We seal metal and ceramic microelectronic packages gas-tight in dry-nitrogen glove boxes, and we sell sealing stations to others in the trade.
We need a benchtop parallel seam welder head. The weld supply and the motion controller stand apart and already exist.

1. Volume is 30 heads a year. It is a premium product: sound seals and easy service matter more than price.
2. It must seal rectangular, square and round lids from 4 to 150 mm, all round, in one loading.
3. Force on each roller must be programmable from 6 to 45 N.
4. Seam speed must reach 30 mm/s, with position held within ±0.05 mm.
5. Our carriers weigh up to 2 kg with the work and sit flat on two 3 mm pins, 111 mm apart. They hold the lid 8.5 to 11.5 mm above their seat. Beside the package they are at most 2 mm high.
6. The weld supply gives 4 V, pulses to 2.4 kA and 150 A rms. It comes through 10 mm cables with lugs for 8 mm bolts. No weld current may reach the frame.
7. The controller has 24 V stepper drives, 2 A a phase. Its cords end in circular plastic plugs with 37 and 28 contacts.
8. Dry nitrogen arrives at 4.1 bar in 4 mm tube and must also shield each weld.
9. The head may take 600 mm across, 700 mm front to back and 480 mm in height, without cables. Two people must be able to lift it: 50 kg at most.
10. Loading is by gloved hand from an open front, with an emergency stop and a weld switch in reach. A trapped finger should feel no more than 140 N.
11. Worn rollers must come off with hand tools.

The maker is a general precision equipment shop with machining, sheet metal, welding, printing and assembly. It has outside suppliers for castings, mouldings, springs, circuit boards, finishing and catalogue parts.

# The design

**What the lids and the glove box ask**

The worst mechanical case is a 150 mm lid with both rollers at 45 N on its end: 90 N down, 75 mm from the turning axis. The worst electrical case is 150 A rms through joints that move. The lightest force, 6 N, is the delicate one, because cable stiffness and friction count against it.

**Getting round the lid in one loading**

1. *The package feeds; the rollers stay put lengthwise.* A bridge carrying the rollers along the lid would drag two stiff 35 mm² leads through another 150 mm, and their spring-back would disturb a 6 N force. Here only light cables follow the carriage. It travels 225 mm: 84 mm behind the weld line, enough for half of a 169 mm lid, and 140 mm ahead for loading.

2. *The package turns.* A second pair of rollers at 90° would save the turn, but doubles slides, arms and leads, and can't follow a round lid. A chuck turning ±360° serves every shape. A 20 : 100 toothed belt drives it, and its spindle runs in two 6004 bearings.

3. *Each roller has its own cross slide.* One screw with opposite threads would save a motor, but it is a special. Two slides on shared 16 mm shafts use the same 12 x 10 ball screw, motor, fixed bearing and end cap as the feed, so one drive is bought and built three times. Each slide travels 139 mm. The treads open to 176 mm, and the bodies meet on buffers with the tips 1.5 mm apart.

4. *A 10 mm screw lead.* At its full 2 A the motor's 0.7 N m would push with 2π × 0.7 / 0.010 = 440 N, three times what a trapped finger may feel. So the feed and cross drives are set to 0.5 A, which leaves about 0.175 N m and 110 N, or 98 N after losses. Against screw preload, wipers and bellows the loaded carriage needs an estimated 45 N. The controller cuts the current once an encoder lags by 0.1 mm. A 5 mm lead would double what the finger feels. At 38 mm/s the screw turns only 3.8 times a second. The 500-line encoder, read on all edges, resolves 10 / 2,000 = 0.005 mm.

**A light, steady force beside a heavy current**

5. *Spring and lift, not air.* A 12 mm cylinder gives 45 N at 4 bar, but 6 N needs only 0.5 bar, where seal friction matters. Instead a small stepper with a Tr8 x 2 screw squeezes a 5.7 N/mm spring on a pivoted arm. On the lowest lid 13 mm of stroke is left: 13 × 5.7 = 74 N at 71 mm from the pivot, so about 50 N at the roller's 105 mm. Preload and arm weight set the bottom at an estimated 4.7 N.

6. *A down stop for each arm.* It hangs the roller 1 mm below the lid, so a roller leaving a corner drops only that far. An arm sensor reports when the lid has lifted the arm, and only then may pulses fire. The price is that the stop is set anew for each lid height.

7. *The roller turns on a standing axle.* Ball bearings can't carry kiloamp pulses. The current runs through lead, copper strap, brass holder and contact bush into the roller, both directly and through a 5 mm beryllium copper axle. The strap is 14 x 4 mm: 56 mm², and 40 mm² beside its M4 hole. A light spring keeps the roller against its bush. The roller is chromium-zirconium copper, 13 mm across, with a 12° cone that bears on the lid's edge.

8. *Glass-epoxy between weld circuit and frame.* Plates, sleeves, pins and a block part holder and strap from the arm, terminals from the back plate, and nest from chuck.

**Keeping a 150 mm lid flat**

9. *The nest lifts off, held by magnets.* Its pad reaches 59 mm from the axis, so the worst load tips it with 90 × (75 − 59) = 1.4 N m. Its 10 N weight and an estimated 35 N of magnet pull resist with 45 × 59 = 2.7 N m. Screws would hold harder but slow every cleaning. The carrier rests on the nest only to 63 mm: 90 × (75 − 63) = 1.1 N m tips it, so carriers under about 1.8 kg may lift. If the magnet under the nest's face can't hold them, a longer nest or a clamp is needed.

**A frame that goes together square**

10. *Plate, not castings.* At 30 a year patterns don't pay. A 10 mm deck carries two 13 mm uprights, stiffened by gussets and tied by a sensor bar and a back plate. Only the left upright is dowelled to the deck; the ties place the right one. Each guide shaft is screwed at one end and has 0.5 mm of room at the other.

11. *Covers that come away.* Bellows close the deck's opening. The hood lifts straight up, with its sides notched round motor blocks and bearing caps.

**How it is made**

- Deck, uprights, supports, slides, arms, carriage and nest: 6061-T6, milled. Small batches need only programs and simple fixtures, so pockets have round corners and most holes are square to a face.
- Posts, caps, quill, spindle, rollers, bushes and axles: turned from bar.
- Skirt, floor, hood, panel and guard: 5052 sheet, laser cut, bent or welded where needed, and powder coated. Most M4 holes whose places depend on bends or welds are 5 mm.
- Purge nozzles and terminal cover: acetal, milled.
- Springs: coiled to order.
- Bought: motors, ball screws and their bearings, ball bushes, couplings, belt and pulleys, bellows, drag chain, sensors, sockets, valve, switches and fasteners.

**Order of assembly**

1. Screw the posts to the deck. On the bench, join feed screw, nut bracket, fixed bearing and rear support, locking the bearing nut while it is in the open. Hang this under the deck.
2. Add bush blocks, shafts, front support and end cap.
3. Fit the carriage plate, tightening it while it is wound along. Add quill, spindle, belt drive, housing and feed motor.
4. Fit drag chain, chuck, nest, bellows and end plates.
5. Build electrodes, arms, lifts and slides. Thread the slides on shafts and screws and lock the bearing nuts. Add the left upright, sensor bar, back plate and right upright, then gussets, end caps and motors.
6. Set the head on the deck with ten M6 screws from below. Connect the weld leads; fit terminal cover, rear panel and guard.
7. Fit board, valve, skirt, wiring, floor and feet, then the hood.
8. Check insulation and earth bonds, set the drives' currents and the down stops, calibrate force, measure the push of the stalled axes and leak-test samples.

**Check against the brief**

1. Volume: met, with no dedicated moulds or dies. Price: not costed.
2. Lids of 4 to 150 mm: met between the rollers (for the smallest see 5); 169 mm is the limit lengthwise. All shapes in one loading: met.
3. Force of 6 to 45 N: 4.7 to about 50 N by calculation, without the push of weld lead and hose. If that adds over 6 − 4.7 = 1.3 N, softer leads are needed; to be calibrated. At light force the roller turns only if lid friction is nearly as high as friction on the greased axle. This is the weakest point of the plain axle and must be tested.
4. Speed: 38 mm/s on straight edges, but to be tested: the feed needs an estimated 45 N of its rated 49 N. If it loses steps, 0.6 A would push only 132 N. **Missed** on round lids under about 38 mm across, because the chuck turns at 90°/s at most. Before release it must reach 30 / 2 = 15 rad/s, about 860°/s, for a 4 mm lid. Whether this motor can still bring a 2 kg carrier up to that speed must be worked out and tested; if not, a stronger one is needed. Chuck, nest and such a carrier, an estimated 0.0105 kg m², would then also hold 0.5 × 0.0105 × 15² = 1.2 J, so how fingers are kept safe from them must be worked out too. The model doesn't have the faster chuck yet. Position within ±0.05 mm: to be tested. At a 150 mm lid's end this is 0.038°, a tenth of the chuck motor's step through the belt; if they can't hold it, the spindle needs an encoder.
5. Carriers: clearances met, but closely; the hold on light ones is open (see the nest). The holders hang below the lid, so they end only 9.5 mm under the roller's axis, level with the contact bush's flange. On the down stop for the lowest lid they clear a 2 mm high carrier by 1.1 mm; fully raised they clear the highest lid by 1.3 mm. A 4 mm lid touches the cones near their tips, so the holders hang about 0.6 mm lower and about 1.1 − 0.6 = 0.5 mm is left on the down stop. Holders 0.5 mm longer would leave these lids no clearance.
6. Weld supply: lugs and cables fit. Insulation and heating: to be tested.
7. Controller: current and contact counts met. Six drives, three encoder inputs, two 0 to 10 V inputs and the pin order: to be asked of the buyer.
8. Nitrogen: connection met. Shielding at the set 5 l/min: to be tested. Outgassing of greases and rubber into the glove box: to be checked before release.
9. Size: met, 537 x 628 x 436 mm. Mass: met, at about 41 kg estimated; to be weighed.
10. Open front, stop and weld switch: met. Finger force: met by calculation. At 0.5 A a stalled ball screw drive pushes 2π × 0.175 / 0.010 = 110 N at most, even without losses, until the following error cuts its current. A lift pushes 120 N at most. The push is to be measured, and it is to be tested that the axes keep step at this current.
11. Roller change: met, with a screwdriver in the axle's slot and an 8 mm spanner on its nut.

design.py (build123d, millimetres) builds the pieces and their assembly, and ends with product, the parts list, where each made piece names the folder of its shop programs. Its other words: bodies: what moves as one, the first standing still; joins: how the copies of a body hold; joints: a tree, each at 0 in the pose drawn; stops: copies that meet at the end of a range; couples: gears, screws, belts and cables; followers: pushed along until they touch; springs: their two ends; order: each copy with the way it comes from, and how far; show: about six seconds of the product at work; slings: cloth or cord fast to two bodies; carries: the load of its use; yearly: how many are made in a year; spec: the ratings, loads, sizes and flows of such a product; drives: what moves each axis; tools: tool points with their payload; harnesses: wires and cables with their ends, holds and runs, cut to length. Part 1 of 6:

FILE: design.py
"""Benchtop parallel seam welder head. x across, y from the deck's front edge backward, z up from the bench."""
import math

from build123d import *


# ---------------------------------------------------------------- base
DECK_W, DECK_D, DECK_T, DECK_R, DECK_Z = 406, 559, 10, 10, 96
UNDER_Z = DECK_Z - DECK_T
FOOT_D, FOOT_H, FOOT_SEAT = 25, 12, 4.2
THIN, SHEET = 1.5, 2  # the two sheet gauges
SHEET_PLAY = 0.3  # a side, where folded and coated sheet goes over or between the uprights
SHEET_EDGE = 0.3  # brushed off the cut edges of hood, panel and guard
SKIRT_INSET, SKIRT_R = 3.3, 13.5
SKIRT_X, SKIRT_Z = DECK_W / 2 - SKIRT_INSET, FOOT_H + THIN
CLEAT_W, CLEAT_LEG, CLEAT_BOLT = 14, 18, 11
UPPER_CLEATS, LOWER_CLEATS = ((100, 354, 483), (-60, 60)), ((225, 430), (0,))  # along the skirt's sides and along its ends
POST_D, POST_INSET = 18, 15
POSTS = [(x, y) for x in (POST_INSET - DECK_W / 2, DECK_W / 2 - POST_INSET) for y in (POST_INSET, DECK_D - POST_INSET)]
WINDOW_W = 188  # the deck's opening under the bellows
SPOT_FACE, SPOT_D, SPOT_DEEP = (-158, 233), 44, 0.5
CABLE_WAY, CABLE_WAY_D, EARTH_AT, EARTH_PAD, RING_TERMINAL_T = (-163, 374), 36, (-168, 470), (14, 0.3), 1
MOUNT_REACH, MOUNT_H = 9, 5  # a tie mount's bridge, from its screw and over its foot
TRAY_X, TRAY_W, TRAY_T, TRAY_R, TRAY_SLOT = -36, 32, 3, 3, (32, 12)  # under the drag chain
TRAY_SLOT_AT, WING_ENDS, WING_W = 160, (130, 310), 64  # along and across the tray
WING_TIES, WING_FRONT_TIE, TIE_HOLE, TIE_EDGE, TIE_PITCH = {"zero wing": 159, "wing middle": 214, "wing rear": 299}, -30, 4, 6, 9
VENT, FLOOR_VENTS, FLOOR_VENT_PITCH, SKIRT_TIE = (60, 4), 7, 10, (365, 28)
PORT_Z, GAS_Y, GAS_HOLE = 56, 502, 12.5
SOCKETS = {"Motor": (404, 35, 36.5), "Signal": (454.5, 24, 28.6)}  # y, barrel, hole pitch: circular plastic connectors, shells 23 and 17
CONTACTS = {"Motor": ((4, 5, 6, 7, 6, 5, 4), 3.6, 3.1), "Signal": ((3, 5, 6, 6, 5, 3), 2.6, 2.6)}  # inserts 23-37 and 17-28: rows, and both pitches
BOARD_AT, BOARD_W, BOARD_L, BOARD_T, BOARD_R, BOARD_HOLE, STANDOFF = (-148, 265), 80, 150, 1.6, 3, 3.2, 10
BOARD_BOLTS = [(x, y) for x in (-35, 35) for y in (-70, 0, 70)]
LIMITS = ["REAR", "FRONT", "ZERO", "LEFT_OUT", "LEFT_IN", "RIGHT_IN", "RIGHT_OUT", "GAP"]  # what the switches sense
SIGNALS = [*LIMITS, "LEFT_ARM", "RIGHT_ARM"]  # and the arms' heights, 0 to 10 V
SENSOR_LEADS = [["+24V", f"{signal}_RAW", "0V"] for signal in SIGNALS]
HEADERS = {  # place from the board's middle, and the nets from pin 1 on
    "J1": ((6, 40), ["0V", "+24V_IN", *SIGNALS, "GAS", "STOP_A", "STOP_B", "ENABLE_A", "ENABLE_B", "ARMED", "PE"]),
    "J2": ((31, 42), SENSOR_LEADS[0]), "J3": ((31, -56), SENSOR_LEADS[1]), "J4": ((31, 14), SENSOR_LEADS[2]), "J5": ((31, 57), ["+24V", "VALVE"]),
    "J6": ((-15, 58), sum(SENSOR_LEADS[3:], [])), "J7": ((16, 58), ["STOP_A", "STOP_B", "PE", "0V", "ARMED", "+24V"])}
VALVE_AT, VALVE_PITCH, VALVE_L, NEEDLE_VALVE_L = (-125, GAS_Y), 36, 40, 16

# ---------------------------------------------------------------- bellows
BELLOWS_W, BELLOWS_H, BELLOWS_GAP, FOLD, FRONT_FOLDS, FABRIC = 242, 39.5, 0.5, 15, 10, 2
REAR_FOLDS = 15
BELLOWS_FLANGE, BELLOWS_FLANGE_H = 3, 33.5
END_PLATE_W, END_PLATE_H, END_PITCH, END_SCREW_Z = 248, 50, 107.5, 127.5
CUFF_X, CUFF_Z = 92, 125.5  # the screws that hold a bellows to the carriage

# ---------------------------------------------------------------- the three screw drives, measured from the plate that carries the motor
SPAN, SEAT_WALL = 396, 11  # over both plates; wall under the fixed bearing
BLOCK, BLOCK_L, ACCESS_D, ACCESS_AT = 60, 43, 28, 19
REGISTER_D, REGISTER_H = 50, 2  # centres a motor block on its plate
NEMA23, NEMA23_PITCH, NEMA23_PILOT, NEMA23_SHAFT, NEMA23_FLANGE = 57, 47.14, 38.1, 6.35, 5
MOTOR_D, MOTOR_L, ENCODER_L, ENCODER_RECESS = 56, 63, 9, (46, 0.5)
NEMA17, NEMA17_PITCH, NEMA17_PILOT, NEMA17_REAR, CHUCK_MOTOR_L, LIFT_MOTOR_L = 42.3, 31, 22, 19, 48, 34
SCREW_D, LEAD, SCREW_L, SHOULDER_AT = 12, 10, 358, 40  # ball screw 12 x 10: the long lead keeps a stalled motor's thrust low
NUT_D, NUT_BORE, NUT_L, NUT_FLANGE, NUT_CIRCLE = 24, 24.5, 38, 10, 32
FK_D, FK_CIRCLE, FK_FLANGE, FK_INNER, NUT_ROOM = 52, 42, 10, 31, 28  # FK10 support
COUPLING_L, COUPLING_AT = 32, -33
CAP_D, CAP_L, CAP_SPIGOT, CAP_CIRCLE, CAP_SINK = 48, 26, 28, 38, 9
SHAFT_D, SHAFT_L, SHAFT_EDGE, SHAFT_WALL, BUSH_D, BUSH_L, LONG_BUSH_L = 16, 382, 1, 7, 28, 37, 70
SHAFT_FLOAT = 0.5  # a shaft is screwed fast at the motor's end and has this much room in its other seat
SENSOR_THREAD, SENSOR_L, SENSOR_GAP, MAGNET_SEAT = (8, 1), 30, 1.5, (6.1, 3)  # Hall switch and its 6 x 3 magnet
CLIP_GROOVE, CLIP_SLOT, CLIP_EDGE, CLIP_T = 29.4, 1.3, 2.2, 1.2  # circlip DIN 472 28 x 1.2
NIPPLE_THREAD, NIPPLE_TILT, NUT_FLATS, GREASE_GROOVE = 5.5, 12, 30, 36  # grease nipple M6, and the ball nut's flange that takes one

# ---------------------------------------------------------------- feed axis and carriage
FEED_RANGE = (-200, 25)
SUPPORT_W, SUPPORT_T, SUPPORT_DROP, REAR_Y = 220, 19, 30, 432
FRONT_Y = REAR_Y - SPAN
SUPPORT_BOLTS, SUPPORT_DOWELS = (-100, -45, 45, 100), (-86, 86)
FEED_SCREW_Z, FEED_SHAFT_X, FEED_SHAFT_Z, FEED_SENSOR_Z, BUMPER_T = 54, 70, 64, 39, 5
CARRIAGE_W, CARRIAGE_D, CARRIAGE_Z, PLATE_T, HOUSING_H, CHUCK_Y = 254, 195, 116, 20, 39, 352.5
HOUSING_BOLTS, HOUSING_SINK = (185, 133), 10
GROOVE_X, GROOVE_W, GROOVE_L, GROOVE_DEEP = 66, 30, 75, 11
HOUSING_WALL, HOUSING_ROOF, HOUSING_ROOM, HOUSING_ROOM_R = 8, 5, (156, 104), 12
SADDLE_W, SADDLE_L, SADDLE_H, SADDLE_Y, SADDLE_WINDOW, SADDLE_BOLTS = 40, 123, 84, -31, (13, -20), (22, 96)
SADDLE_OPENING, GREASE_WAY, NIPPLE_Y, NIPPLE_DROP = (44, 24, 9), 4.5, -15.5, 10
BUSH_END = SADDLE_L / 2 - CLIP_EDGE - CLIP_SLOT
SADDLE_DOWELS = [(0, k * SADDLE_BOLTS[1] / 2) for k in (-1, 1)]
BRACKET_W, BRACKET_T, BRACKET_Y, BRACKET_BOLTS = 44, 16, -34, 28
CHAIN_W, CHAIN_H, CHAIN_ROOM, CHAIN_R, CHAIN_PITCH, CHAIN_LINKS = 17, 15, 10, 20, 20, (6, 2)  # links of the lower and the upper run
CHAIN_Y, CHAIN_END, CHAIN_BOLTS, CHAIN_TIE, CHAIN_LANE = 368, 28, (8, 18), 25, 2.4  # its bend; along an end bracket from its pin
CHAIN_PLAY, CHAIN_CHEEK, CHAIN_WEB, CHAIN_BASE, CHAIN_SINK, CARRIER_H, CARRIER_BOLTS, CARRIER_BOLT_Z = 0.2, 1.5, 1.2, 4, 2.2, 25, 9, 102  # the moving end
TENSIONER_W, TENSIONER_L, TENSIONER_T, TENSIONER_Z, TENSIONER_EDGE, TENSIONER_BOLTS = 74, 56, 14, 14, 1.5, (60, 32)
TENSIONER_SINK, TENSIONER_SLIDE, NOTCH_R, POCKET_R = 5, 3, 2, 5.5
BELT_PITCH, BELT_W, BELT_TEETH, SMALL_TEETH, LARGE_TEETH, BELT_CENTRES, BELT_Z = 2, 6, 132, 20, 100, 67.1, 33.5
QUILL_D, QUILL_DROP, QUILL_FLANGE_D, QUILL_FLANGE, QUILL_CIRCLE = 50, 44, 71, 4, 59
QUILL_LIP, QUILL_CLEAR, RING_T, INNER_SHOULDER, PRELOAD = 2.5, 37, 4, 26, 0.02  # what bears on the bearings' rings
SPINDLE_D, SPINDLE_L, SPINDLE_FLANGE_D, SPINDLE_FLANGE, SPINDLE_CIRCLE = 20, 74, 50, 8, 36
SPINDLE_PITCH, SPINDLE_THREAD, RELIEF = 1, 11, 2  # M20 x 1
CHUCK_D, CHUCK_T, CHUCK_Z, CHUCK_GAP, CHUCK_SINK = 160, 14, 47, 1, 5
ZERO_SENSOR, ZERO_SENSOR_L = (-44, 27.5), 50  # stands in the plate, so that the housing lifts off the belt drive with no lead on it
NEST, NEST_T, NEST_CHAMFER, NEST_PAD, CARRIER_PINS, CARRIER_PIN_L, CARRIER_PIN_UP = 127, 22, 4, 1, 111, 10, 2
NEST_PINS, NEST_PIN_D, NEST_PIN_CLEAR, NEST_PIN_SEAT, NEST_MAGNET, NEST_SKIN = 90, 8, 8.5, 9, (25, 5), 2
HOLD_MAGNET, HOLD_MAGNET_SEAT, HOLD_MAGNETS = (12, 3), (12.1, 3), [(0, k * 32) for k in (-1, 1)]  # two pairs draw the nest down through its insulator
NEST_Z = CHUCK_Z + CHUCK_T + NEST_PAD

# ---------------------------------------------------------------- frame of the head
HEAD_Y, HEAD_Z, SCREW_OFFSET = 397, 291, 35  # the lower cross shaft, midway between the two motors
UPPER_SHAFT = 70
UPRIGHT_T, UPRIGHT_X, UPRIGHT_FRONT, UPRIGHT_REAR, RAKE = 13, SPAN / 2, 239, 446, 17
INNER_X = UPRIGHT_X - UPRIGHT_T
STEP_Z, STEP_Y = 190, 275
UPRIGHT_BOLTS, UPRIGHT_DOWELS = (287, 374, 420), (345, 400)
GUSSET_Y, GUSSET_BOLTS, GUSSET_W, GUSSET_H, GUSSET_TOP, GUSSET_FOOT = (333, 439.5), (120, 159), 38, 99, 4, 24
SPARE_HOLES, SPARE_Z, TIE_SLOT, TIE_SLOTS, TIE_Z = (268, 312), 169, (18, 6), (264, 309), 101.5
MOTOR_CABLE_HOLE, MOTOR_CABLE_D, MOTOR_CABLE_GRIP = (420, 238), 20, 8
BAR_W, BAR_T, BAR_Z, BAR_BOLTS, DOG_LANE, MAGNET_LANE = 50, 10, 99, 30, 18, 6
FINGER_X, FINGER_W, FINGER_EDGE, FINGER_BOLTS = 46, 14, 6, (-10, 2)  # the brackets for the slides' sensor leads
BACK_Y, BACK_Z, BACK_H, BACK_BOLTS, SILL_W, SILL_Z = 570, 364, 44, (8, 34), 120, 388
LEAD_X, LEAD_D, LEAD_GRIP = 41, 10, 1  # the weld leads' place on the sill, and how far a supply cable is squeezed
TERMINAL_Z, TERMINAL_W, TERMINAL_H, TERMINAL_T, TERMINAL_LUGS, TERMINAL_BOLTS = 336, 44, 42, 5, 24, 30
BOX_W, BOX_UP, BOX_DOWN, BOX_FLOOR, BOX_TAB, BOX_BOLTS, BOX_BOLT_Z, BOX_SINK = 112, 31, 36, 18, (56, 50), 36, 376, 19  # the terminals' insulator
BOX_ROOM, NUT_TRAP, NUT_TRAP_DEEP, BOX_LID_T, BOX_LID_SKIN, BOX_LID_BOLTS = (46, 52), (13.3, 18), 14, 11, 2.5, (-29, 24)
P_CLIP_D, P_CLIP_W, P_CLIP_T, P_CLIP_LINER, P_CLIP_RIM, P_CLIP_ARC, P_CLIP_REACH = 10, 12, 0.8, 1.5, 1.2, 285, 13  # rubber-lined P-clip 10
PANEL_L, PANEL_LIP, PANEL_BOLTS, PANEL_BOLT_H, PANEL_VENTS, PANEL_VENT_PITCH = 118, 20, (28, 103), 12, 15, 20
GUARD_W, GUARD_Z, GUARD_R, GUARD_LAP, GUARD_BOLT_AT, GUARD_PITCH, GUARD_GAP = 300, 210, 10, 24, 104, 130, 3
MANIFOLD_W, MANIFOLD_H, MANIFOLD_T, MANIFOLD_Z, MANIFOLD_BOLTS, MANIFOLD_PORTS, MANIFOLD_AXIS = 40, 22, 14, 376, 15, 24, 6
PORT_THREAD, FITTING_L = 5.5, 14  # M5 gas ports

# ---------------------------------------------------------------- hood
HOOD_X, HOOD_TOP, HOOD_BOTTOM, HOOD_BROW, HOOD_REAR, HOOD_REAR_Z = UPRIGHT_X + SHEET_PLAY + SHEET, 436, 266, 276.5, 587, 361
HOOD_R, HOOD_REAR_R, THROAT_R = 18, 36, 3
CHIN_Z, FACE_LEAN, UNDERCUT, REAR_SLOPE = 334, 15, 30, 40
TAB_W, TAB_Z, TAB_R = 28, 216, 6
CONTROL_X, CONTROL_Z = 148.5, 398.5
STOP_HOLE, STOP_TRAVEL = 30.5, 4  # 30 mm push button
ROCKER_W, ROCKER_H, ROCKER_CUT, ROCKER_TILT = 56, 25, (44, 22), 8
HOOD_SCREWS = [(347, 370), (562, 366)]
TERMINAL_NOTCH_ARC, SERVICE_HOLE = 12, 30  # the notch ends so many degrees up the rear bend
ROCKER_BLADES, STUD_AT = (-10, 0, 10), (-50, 20)  # behind the face
HOOD_TIES = {"hood foot": (-135, 38, -60), "hood left": (-100, 0, 0), "hood middle": (0, 0, 0), "hood right": (95, 0, 0)}  # across, down, turn
COVER_W, COVER_H, COVER_T, COVER_Y, COVER_Z, COVER_BOLTS, COVER_BOLT_Z = 76, 79, 19, 399, 323, 63, 348

# ---------------------------------------------------------------- cross slides, arms and electrodes
HOLDER_X = (27, 85)  # where the two slides stand
CROSS_OUT, CROSS_PAST = 112, 27  # a holder's stops: outward, and past the middle
RUN_OFF, STOP_SLEEVE_D, STOP_PIN_L, DOG_H = 3, 12, 16, 7  # from a limit switch to its stop; the urethane sleeve on a slide's pin
SLIDE_W, SLIDE_L, SLIDE_UNDER, SLIDE_LEDGE, SLIDE_TOP, TONGUE_W, BUSH_SHIFT = 50, 110, 19, 27, 90, 16, 7
SLIDE_HEEL, SLIDE_NECK, BUSH_SCREW_X = 22, 52, 14
WIPER_D, WIPER_GRIP, WIPER_PRESS, WIPER_END, OIL_HOLE, FELT_D, FELT_T, FELT_SQUEEZE = 32, 10, 0.1, 2, 2, 25, 4, 0.4
BARB_D, BARB_W = 27.2, 1.3  # a wiper cap's rim in the bush's groove
BUFFER_T = 7.5  # the slides' bodies meet on these before their rollers do
GAP_SWITCH, GAP_SWITCH_BOLTS = (30, 10, 6), (-9, 3)  # trips 0.5 before they do
ARM_SENSOR, ARM_SENSOR_BOLTS, ARM_SENSOR_AT, SENSOR_GRIP = (30, 18, 10), (3, 11), (-9, -46), 3  # under each slide
PIVOT_DROP, PIVOT_D, PIVOT_FLANGE, TONGUE_L, SLIDE_R = 53.5, 8, 1.1, 24, 8.5
PIVOT_CORD, PIVOT_GAP = 1, 0.8  # an O-ring, squeezed to this, takes the end play out of the arm's bearings
PIVOT_SPACER_D, PIVOT_SPACER_BORE, PIVOT_SPACER_PLAY = 10.4, 8.1, 0.2
ARM_W, ARM_H, ARM_NOSE, ARM_EDGE, ARM_RAISED, ARM_SWING = 42, 28, 90, 1, 6, 15
DOWN_STOP_Y, ARM_REST = -50, 3.35  # the down stop hangs the tread 1 under the lid, here one 10 over the nest: more than the guides give at full force
HOLDER_W, HOLDER_D, HOLDER_H, HOLDER_EDGE, HOLDER_SINK, HOLDER_BOLTS = 14, 25, 52.5, 0.5, 11, (7, -7)  # ends level with the contact bush's flange, to clear the carrier
ROLLER_Y, ROLLER_DROP, ROLLER_D, ROLLER_L, ROLLER_CONE, ROLLER_TAPER = -103.5, 29, 13, 18, 8, 12
CONTACT_D, CONTACT_FLANGE_D, CONTACT_FLANGE, AXLE_GAP, AXLE_NUT_D, AXLE_NUT_T, AXLE_DISC, AXLE_HUB = 10, 19, 3, 1.8, 18, 5, 2, 8
AXLE_D, AXLE_PLAY, AXLE_RELIEF, AXLE_STUD, AXLE_HEAD_D, AXLE_HEAD, AXLE_SLOT = 5, 0.05, 1.5, 6, 6.8, 1.5, (1.4, 0.8)  # the play is that before plating
AXLE_WAIST_D, AXLE_WAIST, AXLE_WAIST_AT, ROLLER_LAND, ROLLER_RELIEF, PINCH_SLIT = 4.4, 2, 17, 9, 0.3, 0.8
CONTACT_SPRING_D, CONTACT_WIRE, CONTACT_COILS, CONTACT_FREE, CONTACT_SEAT_D, CONTACT_SEAT = 6.5, 0.4, 2.5, 8, 7, 2
STRAP_T, STRAP_TAIL, STRAP_BOLT, LUG_Z, STRAP_CLIP_Z, STRAP_TIE, LAMINATE = 4, 70, -30, 1, 37, 25, 2
STRAP_KNEE, STRAP_RISE = 20, 5  # behind the pivot the strap rises, so that its heel clears the lid when the arm is up
NOZZLE_DROP, NOZZLE_ROLL, NOZZLE_AIM, NOZZLE_T, NOZZLE_EAR, NOZZLE_MOUTH, NOZZLE_PORT = 25, 20, 30, 8, 4, (17, 3.5), (11.5, 21)  # from its screw
FORK_DEEP, HANGER_RUN, PINCH_Y, PINCH_SINK = 23, 8, -8.5, 4
SLEEVE_D, SLEEVE_HEAD, SLEEVE_BORE, SLEEVE_L, SLEEVE_SEAT, LUG_HOLE = 6, 9.5, 4.2, 23.5, 4, 8.4
SLEEVE_CLEAR = SLEEVE_D + 0.2
LUG_T, LUG_D, LUG_AXIS, LUG_REACH = 3, 12, 6.5, 24  # tube lug for 35 mm2
LIFT_Y, LIFT_STROKE, LIFT_PLATE_T, LIFT_BOLTS, LIFT_BOLT_Y, LEAD_SCREW_L, LIFT_LEAD = -71, 20, 10, 28, -41, 55, 2
PUSHER_T, GUIDE_X, GUIDE_BUSH_D, GUIDE_BUSH_L, HANGER_X, HANGER_LEDGE, HANGER_SLOT = 8, -17, 10, 20, 15, 4, 4.6
PUSHER_W, PUSHER_D, PUSHER_X, PUSHER_R, LIFT_PLATE_BACK, LEAD_NUT_D, LEAD_NUT_CIRCLE = 46, 24, -2, 6, 37, 10.2, 16
LIFT_UP, ARM_UP_TURN = 3, 2.45  # what is left of the stroke and of the swing above where the arms stand
SPRING_D, SPRING_WIRE, SPRING_COILS, SPRING_SEAT_D, SPRING_SEAT, SPRING_PRELOAD = 16, 1.8, 6.5, 20, 2, 0.6

# ---------------------------------------------------------------- the two link cables to the controller, unplugged and coiled on the hood
LINKS = {"Motor": (21, 128), "Signal": (13, 100)}  # across the braid, length of a plug with its boot
COILS = {  # from one plug's face to the other's
    "Motor": [(44, 359, 511), (-81, 368, 486), (-128, 378, 470), (-169, 416, 448), (-174, 474, 451), (-136, 517, 472), (-82, 524, 487), (-26, 510, 485), (21, 496, 478),
              (53, 487, 474), (116, 452, 472), (134, 403, 469), (103, 345, 464), (39, 331, 468), (-22, 343, 472), (-90, 346, 485), (-153, 368, 484), (-198, 411, 473),
              (-204, 472, 457), (-151, 524, 446), (-87, 526, 447), (-49, 512, 447), (15, 495, 447), (70, 509, 456), (164, 594, 468)],
    "Signal": [(103, 400, 458), (15, 354, 450), (-48, 331, 444), (-99, 340, 442), (-139, 386, 442), (-142, 441, 445), (-118, 480, 450), (-75, 501, 460), (-25, 495, 472),
               (11, 466, 479), (22, 402, 470), (-15, 355, 454), (-89, 355, 446), (-123, 392, 446), (-125, 444, 448), (-105, 472, 450), (-59, 489, 453), (-17, 479, 454), (69, 428, 454)]}
COIL_TIES = {  # the link, its first strand's middle, turn about z, the second strand and the tail in the tie's plane
    "Front": ("Motor", (-88, 345.5, 485), 0, (23, 0), [(-8, -13), (-45, -13), (-140, -21)]),
    "Rear": ("Motor", (50, 488, 474), -5, (3, -22), [(0, 13), (-50, 15), (-121, -5), (-162, -20), (-240, -36)]),
    "Small front": ("Signal", (-98, 339.5, 443.6), -27, (18, 2.5), [(-8.5, -3), (-13, -4)]),
    "Small rear": ("Signal", (-52, 502, 465.5), -5, (-3.5, -11), [(0, 8.5), (0, 28)]),
    "Boot": ("Signal", (-22, 482, 454), -30, (0, 0), [(-7, -5), (-11, -7)])}
TIE_SIZES = {"Motor": (4.8, 1.3, 23, 8), "Signal": (2.5, 1, 13, 4.5)}  # the strap's width and thickness, inside the loop, the head

# ---------------------------------------------------------------- standard sizes
PITCH = {3: 0.5, 4: 0.7, 5: 0.8, 6: 1, 8: 1.25}
CLEAR = {3: 3.4, 4: 4.5, 5: 5.5, 6: 6.6, 8: 9}
WIDE = {3: 4, 4: 5}  # for screws whose places lie across bends and welds
CAP_HEAD = {3: 5.5, 4: 7, 5: 8.5, 6: 10, 8: 13}
SINK_D = {3: 6, 4: 8, 5: 9.5, 6: 11}
LOCK_WASHERS = {5: (8.8, 1.6), 8: (12.7, 2)}  # DIN 7980: outside, and the side of its section
CLINCH = {3: (4.2, 6.3, 1.5), 4: (5.4, 7.9, 2)}  # self-clinching nuts: shank, body, height
THIN_NUT = 4  # ISO 4035 M8
M3_WASHER, M5_WASHER = (3.2, 7, 0.5), (5.3, 10, 1)  # ISO 7089
M4_WASHER = (4.3, 8, 0.5)  # ISO 7092, small series: it is earthed, and stays clear of the live holder's counterbore
CONICAL_WASHER = (4.1, 8.2, 0.8)  # NF E 25-511 Z, narrow series, pressed flat
EARTH_WASHER = (4.3, 8, 0.5)  # DIN 6798 A
KEY = {3: 2.5, 4: 3, 5: 4, 6: 5, 8: 6}
PRESS, PIN_PRESS = 0.01, 0.02  # a bearing seat is bored, and a dowel's hole reamed, this much under size
SINTER_PRESS = 0.03  # a sintered bush is sold this much over size
HEAD_SINK, NEMA17_GRIP = 6, 6  # the usual depth of a counterbore; the plate under a NEMA 17 motor's screws
PILOT_PLAY = 0.1  # round a bought unit's pilot
EDGE, LEAD_IN, CABLE_EDGE = 0.8, 0.5, 1  # chamfers in view, at the mouth of a seat, and where cables pass
CARRIER_PIN, DRIVE_PIN, DOWEL, STOP_PIN = 3, 4, 5, 6
DOWEL_SEAT, DOWEL_SLOT = 12, (7, DOWEL + 0.02)  # of each pair at the deck, one dowel enters a reamed hole and the other a slot that points at it
BEARINGS = {"608": (8, 12.5, 22, 7), "F688": (8, 10.6, 16, 5), "6004": (20, 27, 42, 12)}  # bore, inner ring, outside, width
SCREWS = {
    "Corner screw": ("ISO10642", 5, 20), "Foot screw": ("ISO4762", 5, 16), "Socket screw": ("ISO7380", 3, 10), "Board screw": ("ISO7380", 3, 6),
    "Valve screw": ("ISO4762", 3, 8), "End plate screw": ("ISO7380", 4, 10), "Bellows screw": ("ISO7380", 3, 5), "Cuff screw": ("ISO7380", 3, 10),
    "Support screw": ("ISO4762", 6, 16), "Shaft screw": ("ISO10642", 6, 20), "Motor screw": ("ISO4762", 5, 60), "Bearing screw": ("ISO4762", 4, 16),
    "Cap screw": ("ISO4762", 4, 25), "Ball nut screw": ("ISO4762", 4, 20), "Saddle screw": ("ISO4762", 5, 25), "Bush set screw": ("ISO4026", 4, 6),
    "Housing screw": ("ISO4762", 6, 40), "Tensioner screw": ("ISO4762", 4, 16), "Small motor screw": ("ISO4762", 3, 10), "Quill screw": ("ISO10642", 4, 20),
    "Chuck screw": ("ISO4762", 4, 16), "Upright screw": ("ISO4762", 6, 25), "Gusset screw": ("ISO4762", 5, 16), "Tie screw": ("ISO4762", 5, 20),
    "Panel screw": ("ISO7380", 4, 10), "Hood screw": ("ISO7380", 4, 10), "Cover screw": ("ISO4762", 4, 25), "Nozzle screw": ("ISO4762", 3, 8),
    "Insulator screw": ("ISO4762", 5, 20), "Terminal screw": ("ISO4762", 5, 16), "Lug screw": ("ISO4762", 8, 20), "Lift plate screw": ("ISO4762", 5, 20),
    "Lead nut screw": ("ISO4762", 3, 10), "Lift stop screw": ("ISO4762", 4, 50), "Pivot screw": ("ISO7380", 5, 8), "Pivot set screw": ("ISO4026", 4, 6),
    "Holder screw": ("ISO4762", 4, 35), "Strap screw": ("ISO4762", 4, 30), "Pinch screw": ("ISO4762", 3, 12), "Mount screw": ("ISO7380", 3, 6),
    "Tray screw": ("ISO7380", 4, 10), "Earth screw": ("ISO7380", 4, 6), "Chain screw": ("ISO7380", 3, 6), "Carrier screw": ("ISO7380", 3, 10),
    "Guard screw": ("ISO7380", 4, 6), "Bracket screw": ("ISO7380", 3, 6), "Tab screw": ("ISO7380", 3, 8), "Skirt screw": ("ISO7380", 4, 8),
    "Clip screw": ("ISO7380", 5, 10), "Down stop screw": ("ISO4762", 4, 35), "Sensor screw": ("ISO4762", 3, 8), "Manifold screw": ("ISO4762", 3, 20),
    "Terminal cover screw": ("ISO4762", 4, 16),
}

X, Y, Z = Vector(1, 0, 0), Vector(0, 1, 0), Vector(0, 0, 1)
UP = (Align.CENTER, Align.CENTER, Align.MIN)
CUT = Mode.SUBTRACT


def tan(degrees):
    return math.tan(math.radians(degrees))


def grid(across, along, at=(0, 0)):
    return [(at[0] + i * across / 2, at[1] + k * along / 2) for i in (-1, 1) for k in (-1, 1)]


def circle(d, count=4, start=45):
    return [(d / 2 * math.cos(a), d / 2 * math.sin(a)) for a in (math.radians(start + k * 360 / count) for k in range(count))]


def level(places, z):
    return [(x, y, z) for x, y in places]


def toward(at, way, x_dir=None):
    """A place whose z points along way."""
    return Plane(origin=at, x_dir=x_dir, z_dir=way).location


def arm_height(up, ahead, raised=ARM_RAISED):
    """Height over the lower cross shaft of the raised arm's plane that lies up above its pivot, so far ahead of it."""
    return up / math.cos(math.radians(raised)) + ahead * tan(raised) - PIVOT_DROP


def cleats(sides, ends, z, way):
    """Places on the skirt's inner face, with x pointing inward."""
    half_w, half_d = SKIRT_X - THIN, DECK_D / 2 - SKIRT_INSET - THIN
    return [toward((k * half_w, y, z), way, X * -k) for k in (-1, 1) for y in sides] + [toward((x, DECK_D / 2 + k * half_d, z), way, Y * -k) for k in (-1, 1) for x in ends]


# ---------------------------------------------------------------- places that follow from the sizes
CHIN_Y = HOOD_BROW - (HOOD_TOP - CHIN_Z) * tan(FACE_LEAN)
THROAT_Y = CHIN_Y + (CHIN_Z - HOOD_BOTTOM) * tan(UNDERCUT)
HOOD_LINE = [(HOOD_REAR, HOOD_REAR_Z), (HOOD_REAR, HOOD_TOP, HOOD_REAR_R), (HOOD_BROW, HOOD_TOP, HOOD_R), (CHIN_Y, CHIN_Z, HOOD_R),
             (THROAT_Y, HOOD_BOTTOM, SHEET), (THROAT_Y - (HOOD_BOTTOM - TAB_Z) * tan(RAKE), TAB_Z)]
SIDE = Plane.YZ.shift_origin((0, -HEAD_Y, -HEAD_Z))  # the head's pieces have their origin on the lower cross shaft
FACE_OUT, TAB_OUT = (Vector(0, -1, tan(lean)).normalized() for lean in (FACE_LEAN, RAKE))
TAB_HOLE = (THROAT_Y - (HOOD_BOTTOM - TAB_Z) / 2 * tan(RAKE), (HOOD_BOTTOM + TAB_Z) / 2)
TAB_SCREWS = [Vector(k * (UPRIGHT_X - UPRIGHT_T / 2), *TAB_HOLE) for k in (-1, 1)]
CONTROL_Y = HOOD_BROW - (HOOD_TOP - CONTROL_Z) * tan(FACE_LEAN)
PANEL = Pos(0, HOOD_REAR - 4.5, HOOD_REAR_Z - 3.3) * Rot(REAR_SLOPE, 0, 0)
PANEL_OUT, PANEL_X = -PANEL.z_axis.direction, INNER_X - SHEET_PLAY
PANEL_LINE = [(-PANEL_X, PANEL_LIP), (-PANEL_X, 0, THIN), (PANEL_X, 0, THIN), (PANEL_X, PANEL_LIP)]
PANEL_HOLES = [tuple((PANEL * Pos(0, -s, PANEL_BOLT_H)).position)[1:] for s in PANEL_BOLTS]
GUARD_TOP, GUARD_KNEE = (tuple((PANEL * Pos(0, -s, 0)).position)[1:] for s in (PANEL_L - GUARD_LAP, PANEL_L))
GUARD_LINE = [GUARD_TOP, (*GUARD_KNEE, THIN), (GUARD_KNEE[0], GUARD_Z)]
WING_LINE = [(-INNER_X, UPRIGHT_REAR + GUARD_GAP), (-INNER_X, GUARD_KNEE[0], THIN), (INNER_X, GUARD_KNEE[0], THIN), (INNER_X, UPRIGHT_REAR + GUARD_GAP)]
GUARD_HOLES = [(k * GUARD_PITCH, -GUARD_BOLT_AT) for k in (-1, 0, 1)]
COVER_HOLES = [(COVER_Y + k * COVER_BOLTS / 2, COVER_BOLT_Z) for k in (-1, 1)]
TIE_HOLES = [(HEAD_Y + k * BAR_BOLTS / 2, HEAD_Z + BAR_Z + BAR_T / 2) for k in (-1, 1)] + [(BACK_Y + UPRIGHT_T / 2, BACK_Z + z) for z in BACK_BOLTS]
GUSSET_HOLES = [(y, z) for y in GUSSET_Y for z in GUSSET_BOLTS]
DECK_CLEATS, FLOOR_CLEATS = cleats(*UPPER_CLEATS, UNDER_Z, -Z), cleats(*LOWER_CLEATS, SKIRT_Z, Z)
CLEAT_LINE, CLEAT_COUNT = [(0, CLEAT_LEG), (0, 0, SHEET), (CLEAT_LEG, 0)], len(DECK_CLEATS + FLOOR_CLEATS)
DECK_CLEAT_HOLES, FLOOR_CLEAT_HOLES = ([tuple((cleat * Pos(CLEAT_BOLT, 0)).position)[:2] for cleat in row] for row in (DECK_CLEATS, FLOOR_CLEATS))
MANIFOLD_HOLES, MANIFOLD_OUTLETS = [(0, k * MANIFOLD_BOLTS / 2) for k in (-1, 1)], [(k * MANIFOLD_PORTS / 2, 0, MANIFOLD_T) for k in (-1, 1)]
MANIFOLD_INLET, JET = (-MANIFOLD_W / 2, 0, MANIFOLD_AXIS), Vector(tan(NOZZLE_AIM), -1).normalized()
FRAME_BOLTS = [(k * (UPRIGHT_X - UPRIGHT_T / 2), y) for k in (-1, 1) for y in UPRIGHT_BOLTS] + [(k * (INNER_X - GUSSET_FOOT), y) for k in (-1, 1) for y in GUSSET_Y]
FRAME_DOWELS = [(UPRIGHT_T / 2 - UPRIGHT_X, y) for y in UPRIGHT_DOWELS]  # the left upright is the master; the right one stands where bar and back plate put it
SUPPORT_HOLES = [(x, y) for y in (REAR_Y - SUPPORT_T / 2, FRONT_Y + SUPPORT_T / 2) for x in SUPPORT_BOLTS]
SUPPORT_PINS = [(x, y) for y in (REAR_Y - SUPPORT_T / 2, FRONT_Y + SUPPORT_T / 2) for x in SUPPORT_DOWELS]
SADDLE_PINS = [(FEED_SHAFT_X + x, SADDLE_Y + y) for x, y in SADDLE_DOWELS]  # the right block is the master; the left is set parallel to it
SPACER_L = QUILL_FLANGE + QUILL_DROP - 2 * BEARINGS["6004"][3]
BOARD_HOLES = [(BOARD_AT[0] + x, BOARD_AT[1] + y) for x, y in BOARD_BOLTS]
VALVE_HOLES = [(VALVE_AT[0], VALVE_AT[1] + k * VALVE_PITCH / 2) for k in (-1, 1)]
END_HOLES = (-END_PITCH, 0, END_PITCH)
SOCKET_HOLES = [place for y, _, pitch in SOCKETS.values() for place in grid(pitch, pitch, (y, PORT_Z))]
SADDLE_HOLES = [p for k in (-1, 1) for p in grid(*SADDLE_BOLTS, (k * FEED_SHAFT_X, SADDLE_Y))] + [(k * BRACKET_BOLTS / 2, BRACKET_Y) for k in (-1, 1)]
CROSS_LIMITS = [(-CROSS_OUT, -1, -1), (CROSS_PAST, -1, 1), (-CROSS_PAST, 1, -1), (CROSS_OUT, 1, 1)]  # x, lane, side of the stop
CROSS_SENSORS = [(x - RUN_OFF * side, lane * MAGNET_LANE) for x, lane, side in CROSS_LIMITS]
CROSS_STOPS = [(x + (STOP_PIN + STOP_SLEEVE_D) / 2 * side, lane * DOG_LANE) for x, lane, side in CROSS_LIMITS]
PUSHER_Z = SLIDE_LEDGE - GUIDE_BUSH_L - LIFT_UP
SPRING_Z = arm_height(ARM_H / 2 - SPRING_SEAT, SPRING_D / 2 - LIFT_Y)
SPRING_FITTED = round(PUSHER_Z - SPRING_Z, 2)
HANGER_Z, DOWN_STOP_Z = (arm_height(ARM_H / 2 - HANGER_LEDGE, -y - math.sqrt(CAP_HEAD[4] ** 2 - HANGER_SLOT ** 2) / 2, raised)
                         for y, raised in ((LIFT_Y, ARM_RAISED), (DOWN_STOP_Y, ARM_REST)))
ARM_SENSOR_SEAT = toward((*ARM_SENSOR_AT, -SLIDE_UNDER), -Z, X)
GAP_SWITCH_SEAT = toward((SLIDE_W / 2, -sum(GAP_SWITCH_BOLTS) / 2, LIFT_PLATE_T / 2), X, Y)
PIVOT_L = ARM_W + 2 * PIVOT_FLANGE
HOLDER_BACK = ROLLER_Y + HOLDER_D / 2
AXLE_SHOULDER, CONTACT_FACE = -HOLDER_W / 2 - AXLE_GAP, HOLDER_W / 2 + CONTACT_FLANGE
AXLE_TIP = CONTACT_FACE + ROLLER_L
CONTACT_FITTED = CONTACT_SEAT + AXLE_GAP
STRAP_UNDER = -ARM_H / 2 - LAMINATE - STRAP_T
STRAP_LINE = [(HOLDER_BACK, ARM_H / 2), (HOLDER_BACK, STRAP_UNDER, STRAP_T), (STRAP_KNEE, STRAP_UNDER, STRAP_T), (STRAP_TAIL, STRAP_UNDER + STRAP_RISE, STRAP_T),
              (STRAP_TAIL, STRAP_CLIP_Z + P_CLIP_W / 2)]
STRAP_EAR = P_CLIP_REACH + P_CLIP_W / 2
P_CLIP_AXIS = P_CLIP_D / 2 + P_CLIP_LINER + P_CLIP_T
POLES = [(k * (LEAD_X - TERMINAL_LUGS / 2), 0) for k in (1, -1)]  # the left and the right terminal, seen from behind
TERMINAL_HOLES = [(0, k * TERMINAL_BOLTS / 2) for k in (-1, 1)]
BOX_T = BOX_FLOOR + TERMINAL_T + LUG_AXIS  # insulator and cover part on the cables' axes
BOX_HOLES = [(k * BOX_BOLTS / 2, BOX_BOLT_Z - TERMINAL_Z) for k in (-1, 1)]
TRAY_Z = FEED_SCREW_Z - SUPPORT_DROP
TRAY_HOLES = (SUPPORT_T / 2, SPAN - SUPPORT_T / 2)
TRAY_TIES = {name: (Vector(-WING_W, y), -X) for name, y in WING_TIES.items()} | {"wing front": (Vector(WING_FRONT_TIE, WING_ENDS[0]), -Y)}  # on an edge, and the way out
CHAIN = Pos(TRAY_X, CHAIN_Y, TRAY_Z + CHAIN_H / 2 + CHAIN_R) * Rot(0, 0, 180)
FIXED_END, MOVING_END = (CHAIN * Pos(0, links * CHAIN_PITCH, k * CHAIN_R) for k, links in zip((-1, 1), CHAIN_LINKS))
CHAIN_BAR = (CHAIN_H - CHAIN_ROOM) / 2
CARRIER = Pos(MOVING_END.position + Z * (CHAIN_H / 2 + CHAIN_PLAY + CHAIN_BASE))
CARRIER_REACH = -BRACKET_W / 2 - TRAY_X
CARRIER_LINE = [(-CHAIN_W / 2 - CHAIN_CHEEK, 0), (CARRIER_REACH, 0, SHEET), (CARRIER_REACH, CARRIER_H)]
CARRIER_HOLES = [Vector(-BRACKET_W / 2, CHUCK_Y + BRACKET_Y + k * CARRIER_BOLTS / 2, CARRIER_BOLT_Z) for k in (-1, 1)]
LOOP_LANE = LIFT_Y + NEMA17_REAR / 2
MOUNTS = {  # the tie mounts of each piece: screw, way out of the face, way to the bridge
    "deck": {"feed motor": ((-100, 452, -DECK_T), -Z, X + Y), "valve": ((-116, 400, -DECK_T), -Z, -Y), "front lead": ((-118, 125, -DECK_T), -Z, Y)},
    "rear support": {"rear limit": ((-SUPPORT_W / 2, -6, -4), -X, -Y)},
    "front support": {"front limit": ((-SUPPORT_W / 2, 6, -4), -X, Y)},
    "upright": {name: ((UPRIGHT_T, y - HEAD_Y, z - HEAD_Z), X, Z) for name, (y, z) in {
        "foot": (385, 116), "upright": (412, 176), "riser": (469, 303), "signal foot": (369, 124), "signal fork": (372, 205), "signal riser": (328, 318),
        "hose": (352, 151), "hose middle": (439, 215), "hose riser": (500, 325)}.items()},
    "back plate": {"hose end": ((-120, -UPRIGHT_T / 2, MANIFOLD_Z - BACK_Z), -Y, X)},
    "bar": {"bar end": ((-139, BAR_W / 2, BAR_T / 2), Y, X), "bar": ((-54, BAR_W / 2, BAR_T / 2), Y, X),
            "left fixed": ((-46, -BAR_W / 2, BAR_T / 2), -Y, -X), "right fixed": ((46, -BAR_W / 2, BAR_T / 2), -Y, X),
            **{f"limits {name}": ((x, 5.5 - BAR_W / 2, BAR_T), Z, X) for name, x in (("left", -152), ("middle", -80), ("right", 62))}},
    "slide": {"left moving": ((0, -BAR_W / 2, 48), -Y, -X), "right moving": ((0, -BAR_W / 2, 48), -Y, X)},
    "lift plate": {f"{hand} plate": ((0, -NEMA17 / 2, LIFT_PLATE_T / 2), -Y, Z) for hand in ("left", "right")}}


# ---------------------------------------------------------------- features
def outline(*corners):
    """A sketch through corners (u, v), or (u, v, radius) where one is rounded."""
    with BuildSketch() as shape:
        Polygon(*[c[:2] for c in corners], align=None)
        for u, v, radius in (c for c in corners if len(c) == 3):
            fillet(shape.vertices().sort_by_distance((u, v, 0))[0], radius)
    return shape.sketch


def sheet_faces(line, t):
    """Both faces of a sheet that lies left of line, whose corners give the inside bend radius."""
    ways = [(Vector(b[:2]) - Vector(a[:2])).normalized() for a, b in zip(line, line[1:])]
    near, far = [], []
    for corner, a, b in zip(line, [ways[0], *ways], [*ways, ways[-1]]):
        inner = Vector(corner[:2]) + Z.cross(a + b) * (t / (1 + a.dot(b)))
        left = a.cross(b).Z > 0
        near.append((*corner[:2], *(r + t * left for r in corner[2:])))
        far.append((inner.X, inner.Y, *(r + t * (not left) for r in corner[2:])))
    return near, far


def bent(line, t):
    near, far = sheet_faces(line, t)
    return outline(*near, *far[::-1])


def break_edges(sheet, t):
    """Chamfers the cut edges of a sheet so thick, on both faces."""
    def square(edge):
        a, b = (face.normal_at(edge @ 0.5) for face in sheet.faces() if edge in face.edges())
        return a.get_angle(b) > 60

    chamfer([edge for edge in sheet.edges() if abs(edge.length - t) > 0.001 and square(edge)], SHEET_EDGE)


def slab(w, d, h, at=(0, 0, 0), r=0, mode=Mode.ADD):
    """A rectangle round at, extruded upward."""
    with BuildSketch(Plane(origin=at)) as plan:
        RectangleRounded(w, d, r) if r else Rectangle(w, d)
    extrude(plan.sketch, h, mode=mode)


def turned(*profile, mode=Mode.ADD):
    """Corners (diameter, z), revolved about z."""
    revolve(Plane.XZ * outline(*[(d / 2, *rest) for d, *rest in profile]), Axis.Z, mode=mode)


def hexagon(flats, z, h, mode=Mode.ADD):
    with BuildSketch(Plane.XY.offset(z)) as plan:
        RegularPolygon(flats / 2, 6, major_radius=False)
    extrude(plan.sketch, h, mode=mode)


def drill(places, way, d, deep, mode=CUT):
    with Locations(*[toward(p, way) for p in places]):
        Cylinder(d / 2, deep, align=UP, mode=mode)


def lead_in(places, way, d, size=LEAD_IN):
    with Locations(*[toward(p, way) for p in places]):
        Cone(d / 2 + size, d / 2, size, align=UP, mode=CUT)


def seat(places, way, d, deep):
    drill(places, way, d, deep)
    lead_in(places, way, d)


def bore_through(places, way, d, thick, edge=LEAD_IN):
    drill(places, way, d, thick)
    lead_in(places, way, d, edge)
    lead_in([Vector(p) + way * thick for p in places], -way, d, edge)


def tap(places, way, m, deep):
    """Blind threads, with the core hole two pitches deeper."""
    drill(places, way, m, deep)
    drill(places, way, m - PITCH[m], deep + 2 * PITCH[m])


def tap_through(places, way, m, thick):
    drill(places, way, m, thick)


def counterbore(places, way, m, thick, sink):
    drill(places, way, CLEAR[m], thick)
    drill(places, way, SINK_D[m], sink)


def countersink(places, way, m, thick):
    drill(places, way, CLEAR[m], thick)
    lead_in(places, way, m, 0.62 * m)


def dowel_pair(hole, slot, deep):
    """A reamed hole and a slot in line with it, both downward: the dowels go in however their distance scatters."""
    drill([hole], -Z, DOWEL, deep)
    with BuildSketch(Plane(origin=slot, x_dir=Vector(slot) - Vector(hole), z_dir=-Z)) as plan:
        SlotOverall(*DOWEL_SLOT)
    extrude(plan.sketch, deep, mode=CUT)


def on_side(places, x=0):
    """Machine places (y, z) in the coordinates of the head's pieces."""
    return [(x, y - HEAD_Y, z - HEAD_Z) for y, z in places]


def on_face(frame, places):
    return [(frame * Pos(u, v)).position for u, v in places]


def mount_holes(piece):
    for at, out, _ in MOUNTS[piece].values():
        tap([at], -out, 3, 6)


def motor_seat(frame, thick):
    """Seats and holes for a motor block on the face at frame and the FK10 support behind it."""
    way = frame.z_axis.direction
    drill([frame.position], way, NUT_ROOM, thick)
    seat([frame.position], way, REGISTER_D, REGISTER_H + 0.5)
    seat([frame.position + way * thick], -way, FK_D + PILOT_PLAY, thick - SEAT_WALL)
    tap_through(on_face(frame, grid(NEMA23_PITCH, NEMA23_PITCH)), way, 5, thick)
    tap_through(on_face(frame, circle(FK_CIRCLE)), way, 4, thick)


def cap_seat(frame, thick):
    way = -frame.z_axis.direction
    seat([frame.position], way, CAP_SPIGOT, thick)
    tap_through(on_face(frame, circle(CAP_CIRCLE, 3, 0)), way, 4, thick)


def shaft_seats(places, way, thick, fixed):
    if fixed:
        countersink(places, way, 6, thick)
    else:
        drill(places, way, CLEAR[6], thick)  # lets the air out
    seat([Vector(p) + way * thick for p in places], -way, SHAFT_D, thick - SHAFT_WALL + (0 if fixed else SHAFT_FLOAT))


def nema17_seat(z, way, thick):
    """Pilot and screws of a NEMA 17 flange."""
    bore_through([(0, 0, z)], way, NEMA17_PILOT + PILOT_PLAY, thick)
    counterbore(level(grid(NEMA17_PITCH, NEMA17_PITCH), z), way, 3, thick, thick - NEMA17_GRIP)

# ---------------------------------------------------------------- base
def make_deck():
    with BuildPart() as deck:
        slab(DECK_W, DECK_D, -DECK_T, (0, DECK_D / 2, 0), DECK_R)
        chamfer(deck.edges().group_by(Axis.Z)[-1], EDGE)
        slab(WINDOW_W, SPAN - 2 * SUPPORT_T, -DECK_T, (0, REAR_Y - SPAN / 2, 0), 8, CUT)
        drill([SPOT_FACE], -Z, SPOT_D, SPOT_DEEP)
        bore_through([CABLE_WAY], -Z, CABLE_WAY_D, DECK_T, CABLE_EDGE)
        countersink(POSTS, -Z, 5, DECK_T)
        counterbore(SUPPORT_HOLES, -Z, 6, DECK_T, HEAD_SINK)
        drill(FRAME_BOLTS, -Z, CLEAR[6], DECK_T)
        drill(SUPPORT_PINS, -Z, DOWEL - PIN_PRESS, DECK_T)
        dowel_pair(*FRAME_DOWELS, DECK_T)
        tap(level(BOARD_HOLES + VALVE_HOLES, -DECK_T), Z, 3, 7)
        drill([(*EARTH_AT, -DECK_T)], Z, *EARTH_PAD)  # left bare for the earth bond
        tap(level([EARTH_AT, *DECK_CLEAT_HOLES], -DECK_T), Z, 4, 7)
        mount_holes("deck")
        for y, way in ((0, Y), (DECK_D, -Y)):
            tap([(x, y, -DECK_T / 2) for x in END_HOLES], way, 4, 10)
    return deck.part


def make_skirt():
    with BuildPart() as skirt:
        with BuildSketch():
            RectangleRounded(2 * SKIRT_X, DECK_D - 2 * SKIRT_INSET, SKIRT_R)
            offset(amount=-THIN, mode=CUT)
        extrude(amount=UNDER_Z - SKIRT_Z)
        for y, d in [(GAS_Y, GAS_HOLE), *[(y, barrel + 1) for y, barrel, _ in SOCKETS.values()]]:
            drill([(-SKIRT_X, y - DECK_D / 2, PORT_Z - SKIRT_Z)], X, d, THIN)
        drill([(-SKIRT_X, y - DECK_D / 2, z - SKIRT_Z) for y, z in SOCKET_HOLES], X, CLEAR[3], THIN)
    return skirt.part


def make_skirt_cleat():  # welded inside the skirt; the upper ones are screwed to the deck, the lower ones take the floor
    with BuildPart() as cleat:
        extrude(Plane.XZ * bent(CLEAT_LINE, SHEET), CLEAT_W / 2, both=True)
        drill([(CLEAT_BOLT, 0)], Z, CLINCH[4][0], SHEET)
    return cleat.part


def make_floor_plate():
    with BuildPart() as floor:
        slab(2 * SKIRT_X, DECK_D - 2 * SKIRT_INSET, THIN, r=SKIRT_R)
        drill([(x, y - DECK_D / 2) for x, y in POSTS], Z, CLEAR[5], THIN)
        drill([(x, y - DECK_D / 2) for x, y in FLOOR_CLEAT_HOLES], Z, WIDE[4], THIN)
        with BuildSketch():  # vents under the feed motor
            with Locations((0, REAR_Y + BLOCK_L + MOTOR_L / 2 - DECK_D / 2)), GridLocations(FLOOR_VENT_PITCH, 0, FLOOR_VENTS, 1):
                SlotOverall(*VENT, rotation=90)
        extrude(amount=THIN, mode=CUT)
    return floor.part


def make_corner_post():
    with BuildPart() as post:
        Cylinder(POST_D / 2, UNDER_Z - SKIRT_Z, align=UP)
        chamfer(post.edges().filter_by(GeomType.CIRCLE), 0.5)
        tap([(0, 0, 0)], Z, 5, 13)
        tap([(0, 0, UNDER_Z - SKIRT_Z)], -Z, 5, 13)
    return post.part


def make_end_plate():
    with BuildPart() as plate:
        slab(END_PLATE_W, END_PLATE_H, SHEET, (0, END_PLATE_H / 2, 0), 2)
        drill([(x, DECK_T / 2) for x in END_HOLES], Z, CLEAR[4], SHEET)
        drill([(x, END_SCREW_Z - UNDER_Z) for x in END_HOLES], Z, CLEAR[3], SHEET)
    return plate.part


def make_terminal_board():
    with BuildPart() as board:
        slab(BOARD_W, BOARD_L, BOARD_T, r=BOARD_R)
        drill(BOARD_BOLTS, Z, BOARD_HOLE, BOARD_T)
    return board.part


# ---------------------------------------------------------------- feed axis
def support_bar(way, fixed):
    """A cross bar under the deck, from its outer face along way, with the screw's axis at the origin."""
    top = UNDER_Z - FEED_SCREW_Z
    slab(SUPPORT_W, SUPPORT_T, SUPPORT_DROP + top, way * (SUPPORT_T / 2) - Z * SUPPORT_DROP)
    tap([(x, way.Y * SUPPORT_T / 2, top) for x in SUPPORT_BOLTS], -Z, 6, 14)
    dowel_pair(*[(x, way.Y * SUPPORT_T / 2, top) for x in SUPPORT_DOWELS], DOWEL_SEAT)
    shaft_seats([(k * FEED_SHAFT_X, 0, FEED_SHAFT_Z - FEED_SCREW_Z) for k in (-1, 1)], way, SUPPORT_T, fixed)
    tap([(TRAY_X, way.Y * SUPPORT_T / 2, -SUPPORT_DROP)], Z, 4, 9)
    tap_through([(-FEED_SHAFT_X, 0, FEED_SENSOR_Z - FEED_SCREW_Z)], way, SENSOR_THREAD[0], SUPPORT_T)


def make_rear_support():
    with BuildPart() as support:
        support_bar(-Y, fixed=True)
        motor_seat(toward((0, 0, 0), -Y, X), SUPPORT_T)
        mount_holes("rear support")
    return support.part


def make_front_support():
    with BuildPart() as support:
        support_bar(Y, fixed=False)
        cap_seat(toward((0, 0, 0), -Y, X), SUPPORT_T)
        mount_holes("front support")
    return support.part


def make_cable_tray():  # the drag chain unrolls on it; its wires go down the slot and pass the bush block under the wing
    half, (near, far) = TRAY_W / 2, WING_ENDS
    corners = [(-half, 0), (half, 0), (half, SPAN), (-half, SPAN), (-half, far), (-WING_W, far), (-WING_W, near), (-half, near)]
    with BuildPart() as tray:
        extrude(outline(*[(x, y, TRAY_R) for x, y in corners]), TRAY_T, -Z)
        with BuildSketch(), Locations((0, TRAY_SLOT_AT)):
            SlotOverall(*TRAY_SLOT, rotation=90)
        extrude(amount=-TRAY_T, mode=CUT)
        drill([(0, y) for y in TRAY_HOLES], -Z, CLEAR[4], TRAY_T)
        drill([at - out * TIE_EDGE for at, out in TRAY_TIES.values()], -Z, TIE_HOLE, TRAY_T)
        tap_through([(0, FIXED_END.position.Y - FRONT_Y - y) for y in CHAIN_BOLTS], -Z, 3, TRAY_T)
    return tray.part


def make_chain_carrier():  # takes the drag chain's moving end along with the nut bracket
    with BuildPart() as carrier:
        extrude(Plane.XZ * bent(CARRIER_LINE, SHEET), CHAIN_END, -Y)
        drill([(0, -y) for y in CHAIN_BOLTS], Z, CLINCH[3][0], SHEET)
        drill([hole - CARRIER.position for hole in CARRIER_HOLES], -X, CLEAR[3], SHEET)
    return carrier.part


def make_guide_shaft():  # 16 h6
    with BuildPart() as shaft:
        Cylinder((SHAFT_D - 0.01) / 2, SHAFT_L, align=UP)
        chamfer(shaft.edges().filter_by(GeomType.CIRCLE), SHAFT_EDGE)
        tap([(0, 0, 0)], Z, 6, 15)
    return shaft.part


def make_motor_block():
    with BuildPart() as block:
        slab(BLOCK, BLOCK, -BLOCK_L)
        chamfer(block.edges().filter_by(Axis.Z), 1)
        Cylinder((REGISTER_D - PILOT_PLAY) / 2, REGISTER_H, align=UP)
        bore_through([(0, 0, -BLOCK_L)], Z, NEMA23_PILOT + PILOT_PLAY, BLOCK_L + REGISTER_H)  # NEMA 23 pilot
        drill(grid(NEMA23_PITCH, NEMA23_PITCH), -Z, CLEAR[5], BLOCK_L)
        drill([(0, 0, -ACCESS_AT)], X, ACCESS_D, BLOCK / 2)  # the way to the coupling's screws
    return block.part


def make_end_cap():  # holds a ball screw's floating bearing
    with BuildPart() as cap:
        spigot, bore = CAP_SPIGOT - 0.04, BEARINGS["608"][2]
        turned((bore + 1, -4), (spigot - 1, -4), (spigot, -3.5), (spigot, 0), (CAP_D, 0), (CAP_D, CAP_L - 0.5), (CAP_D - 1, CAP_L), (0, CAP_L), (0, 15), (bore, 15), (bore, -3.5))
        counterbore(level(circle(CAP_CIRCLE, 3, 0), CAP_L), -Z, 4, CAP_L, CAP_SINK)
    return cap.part
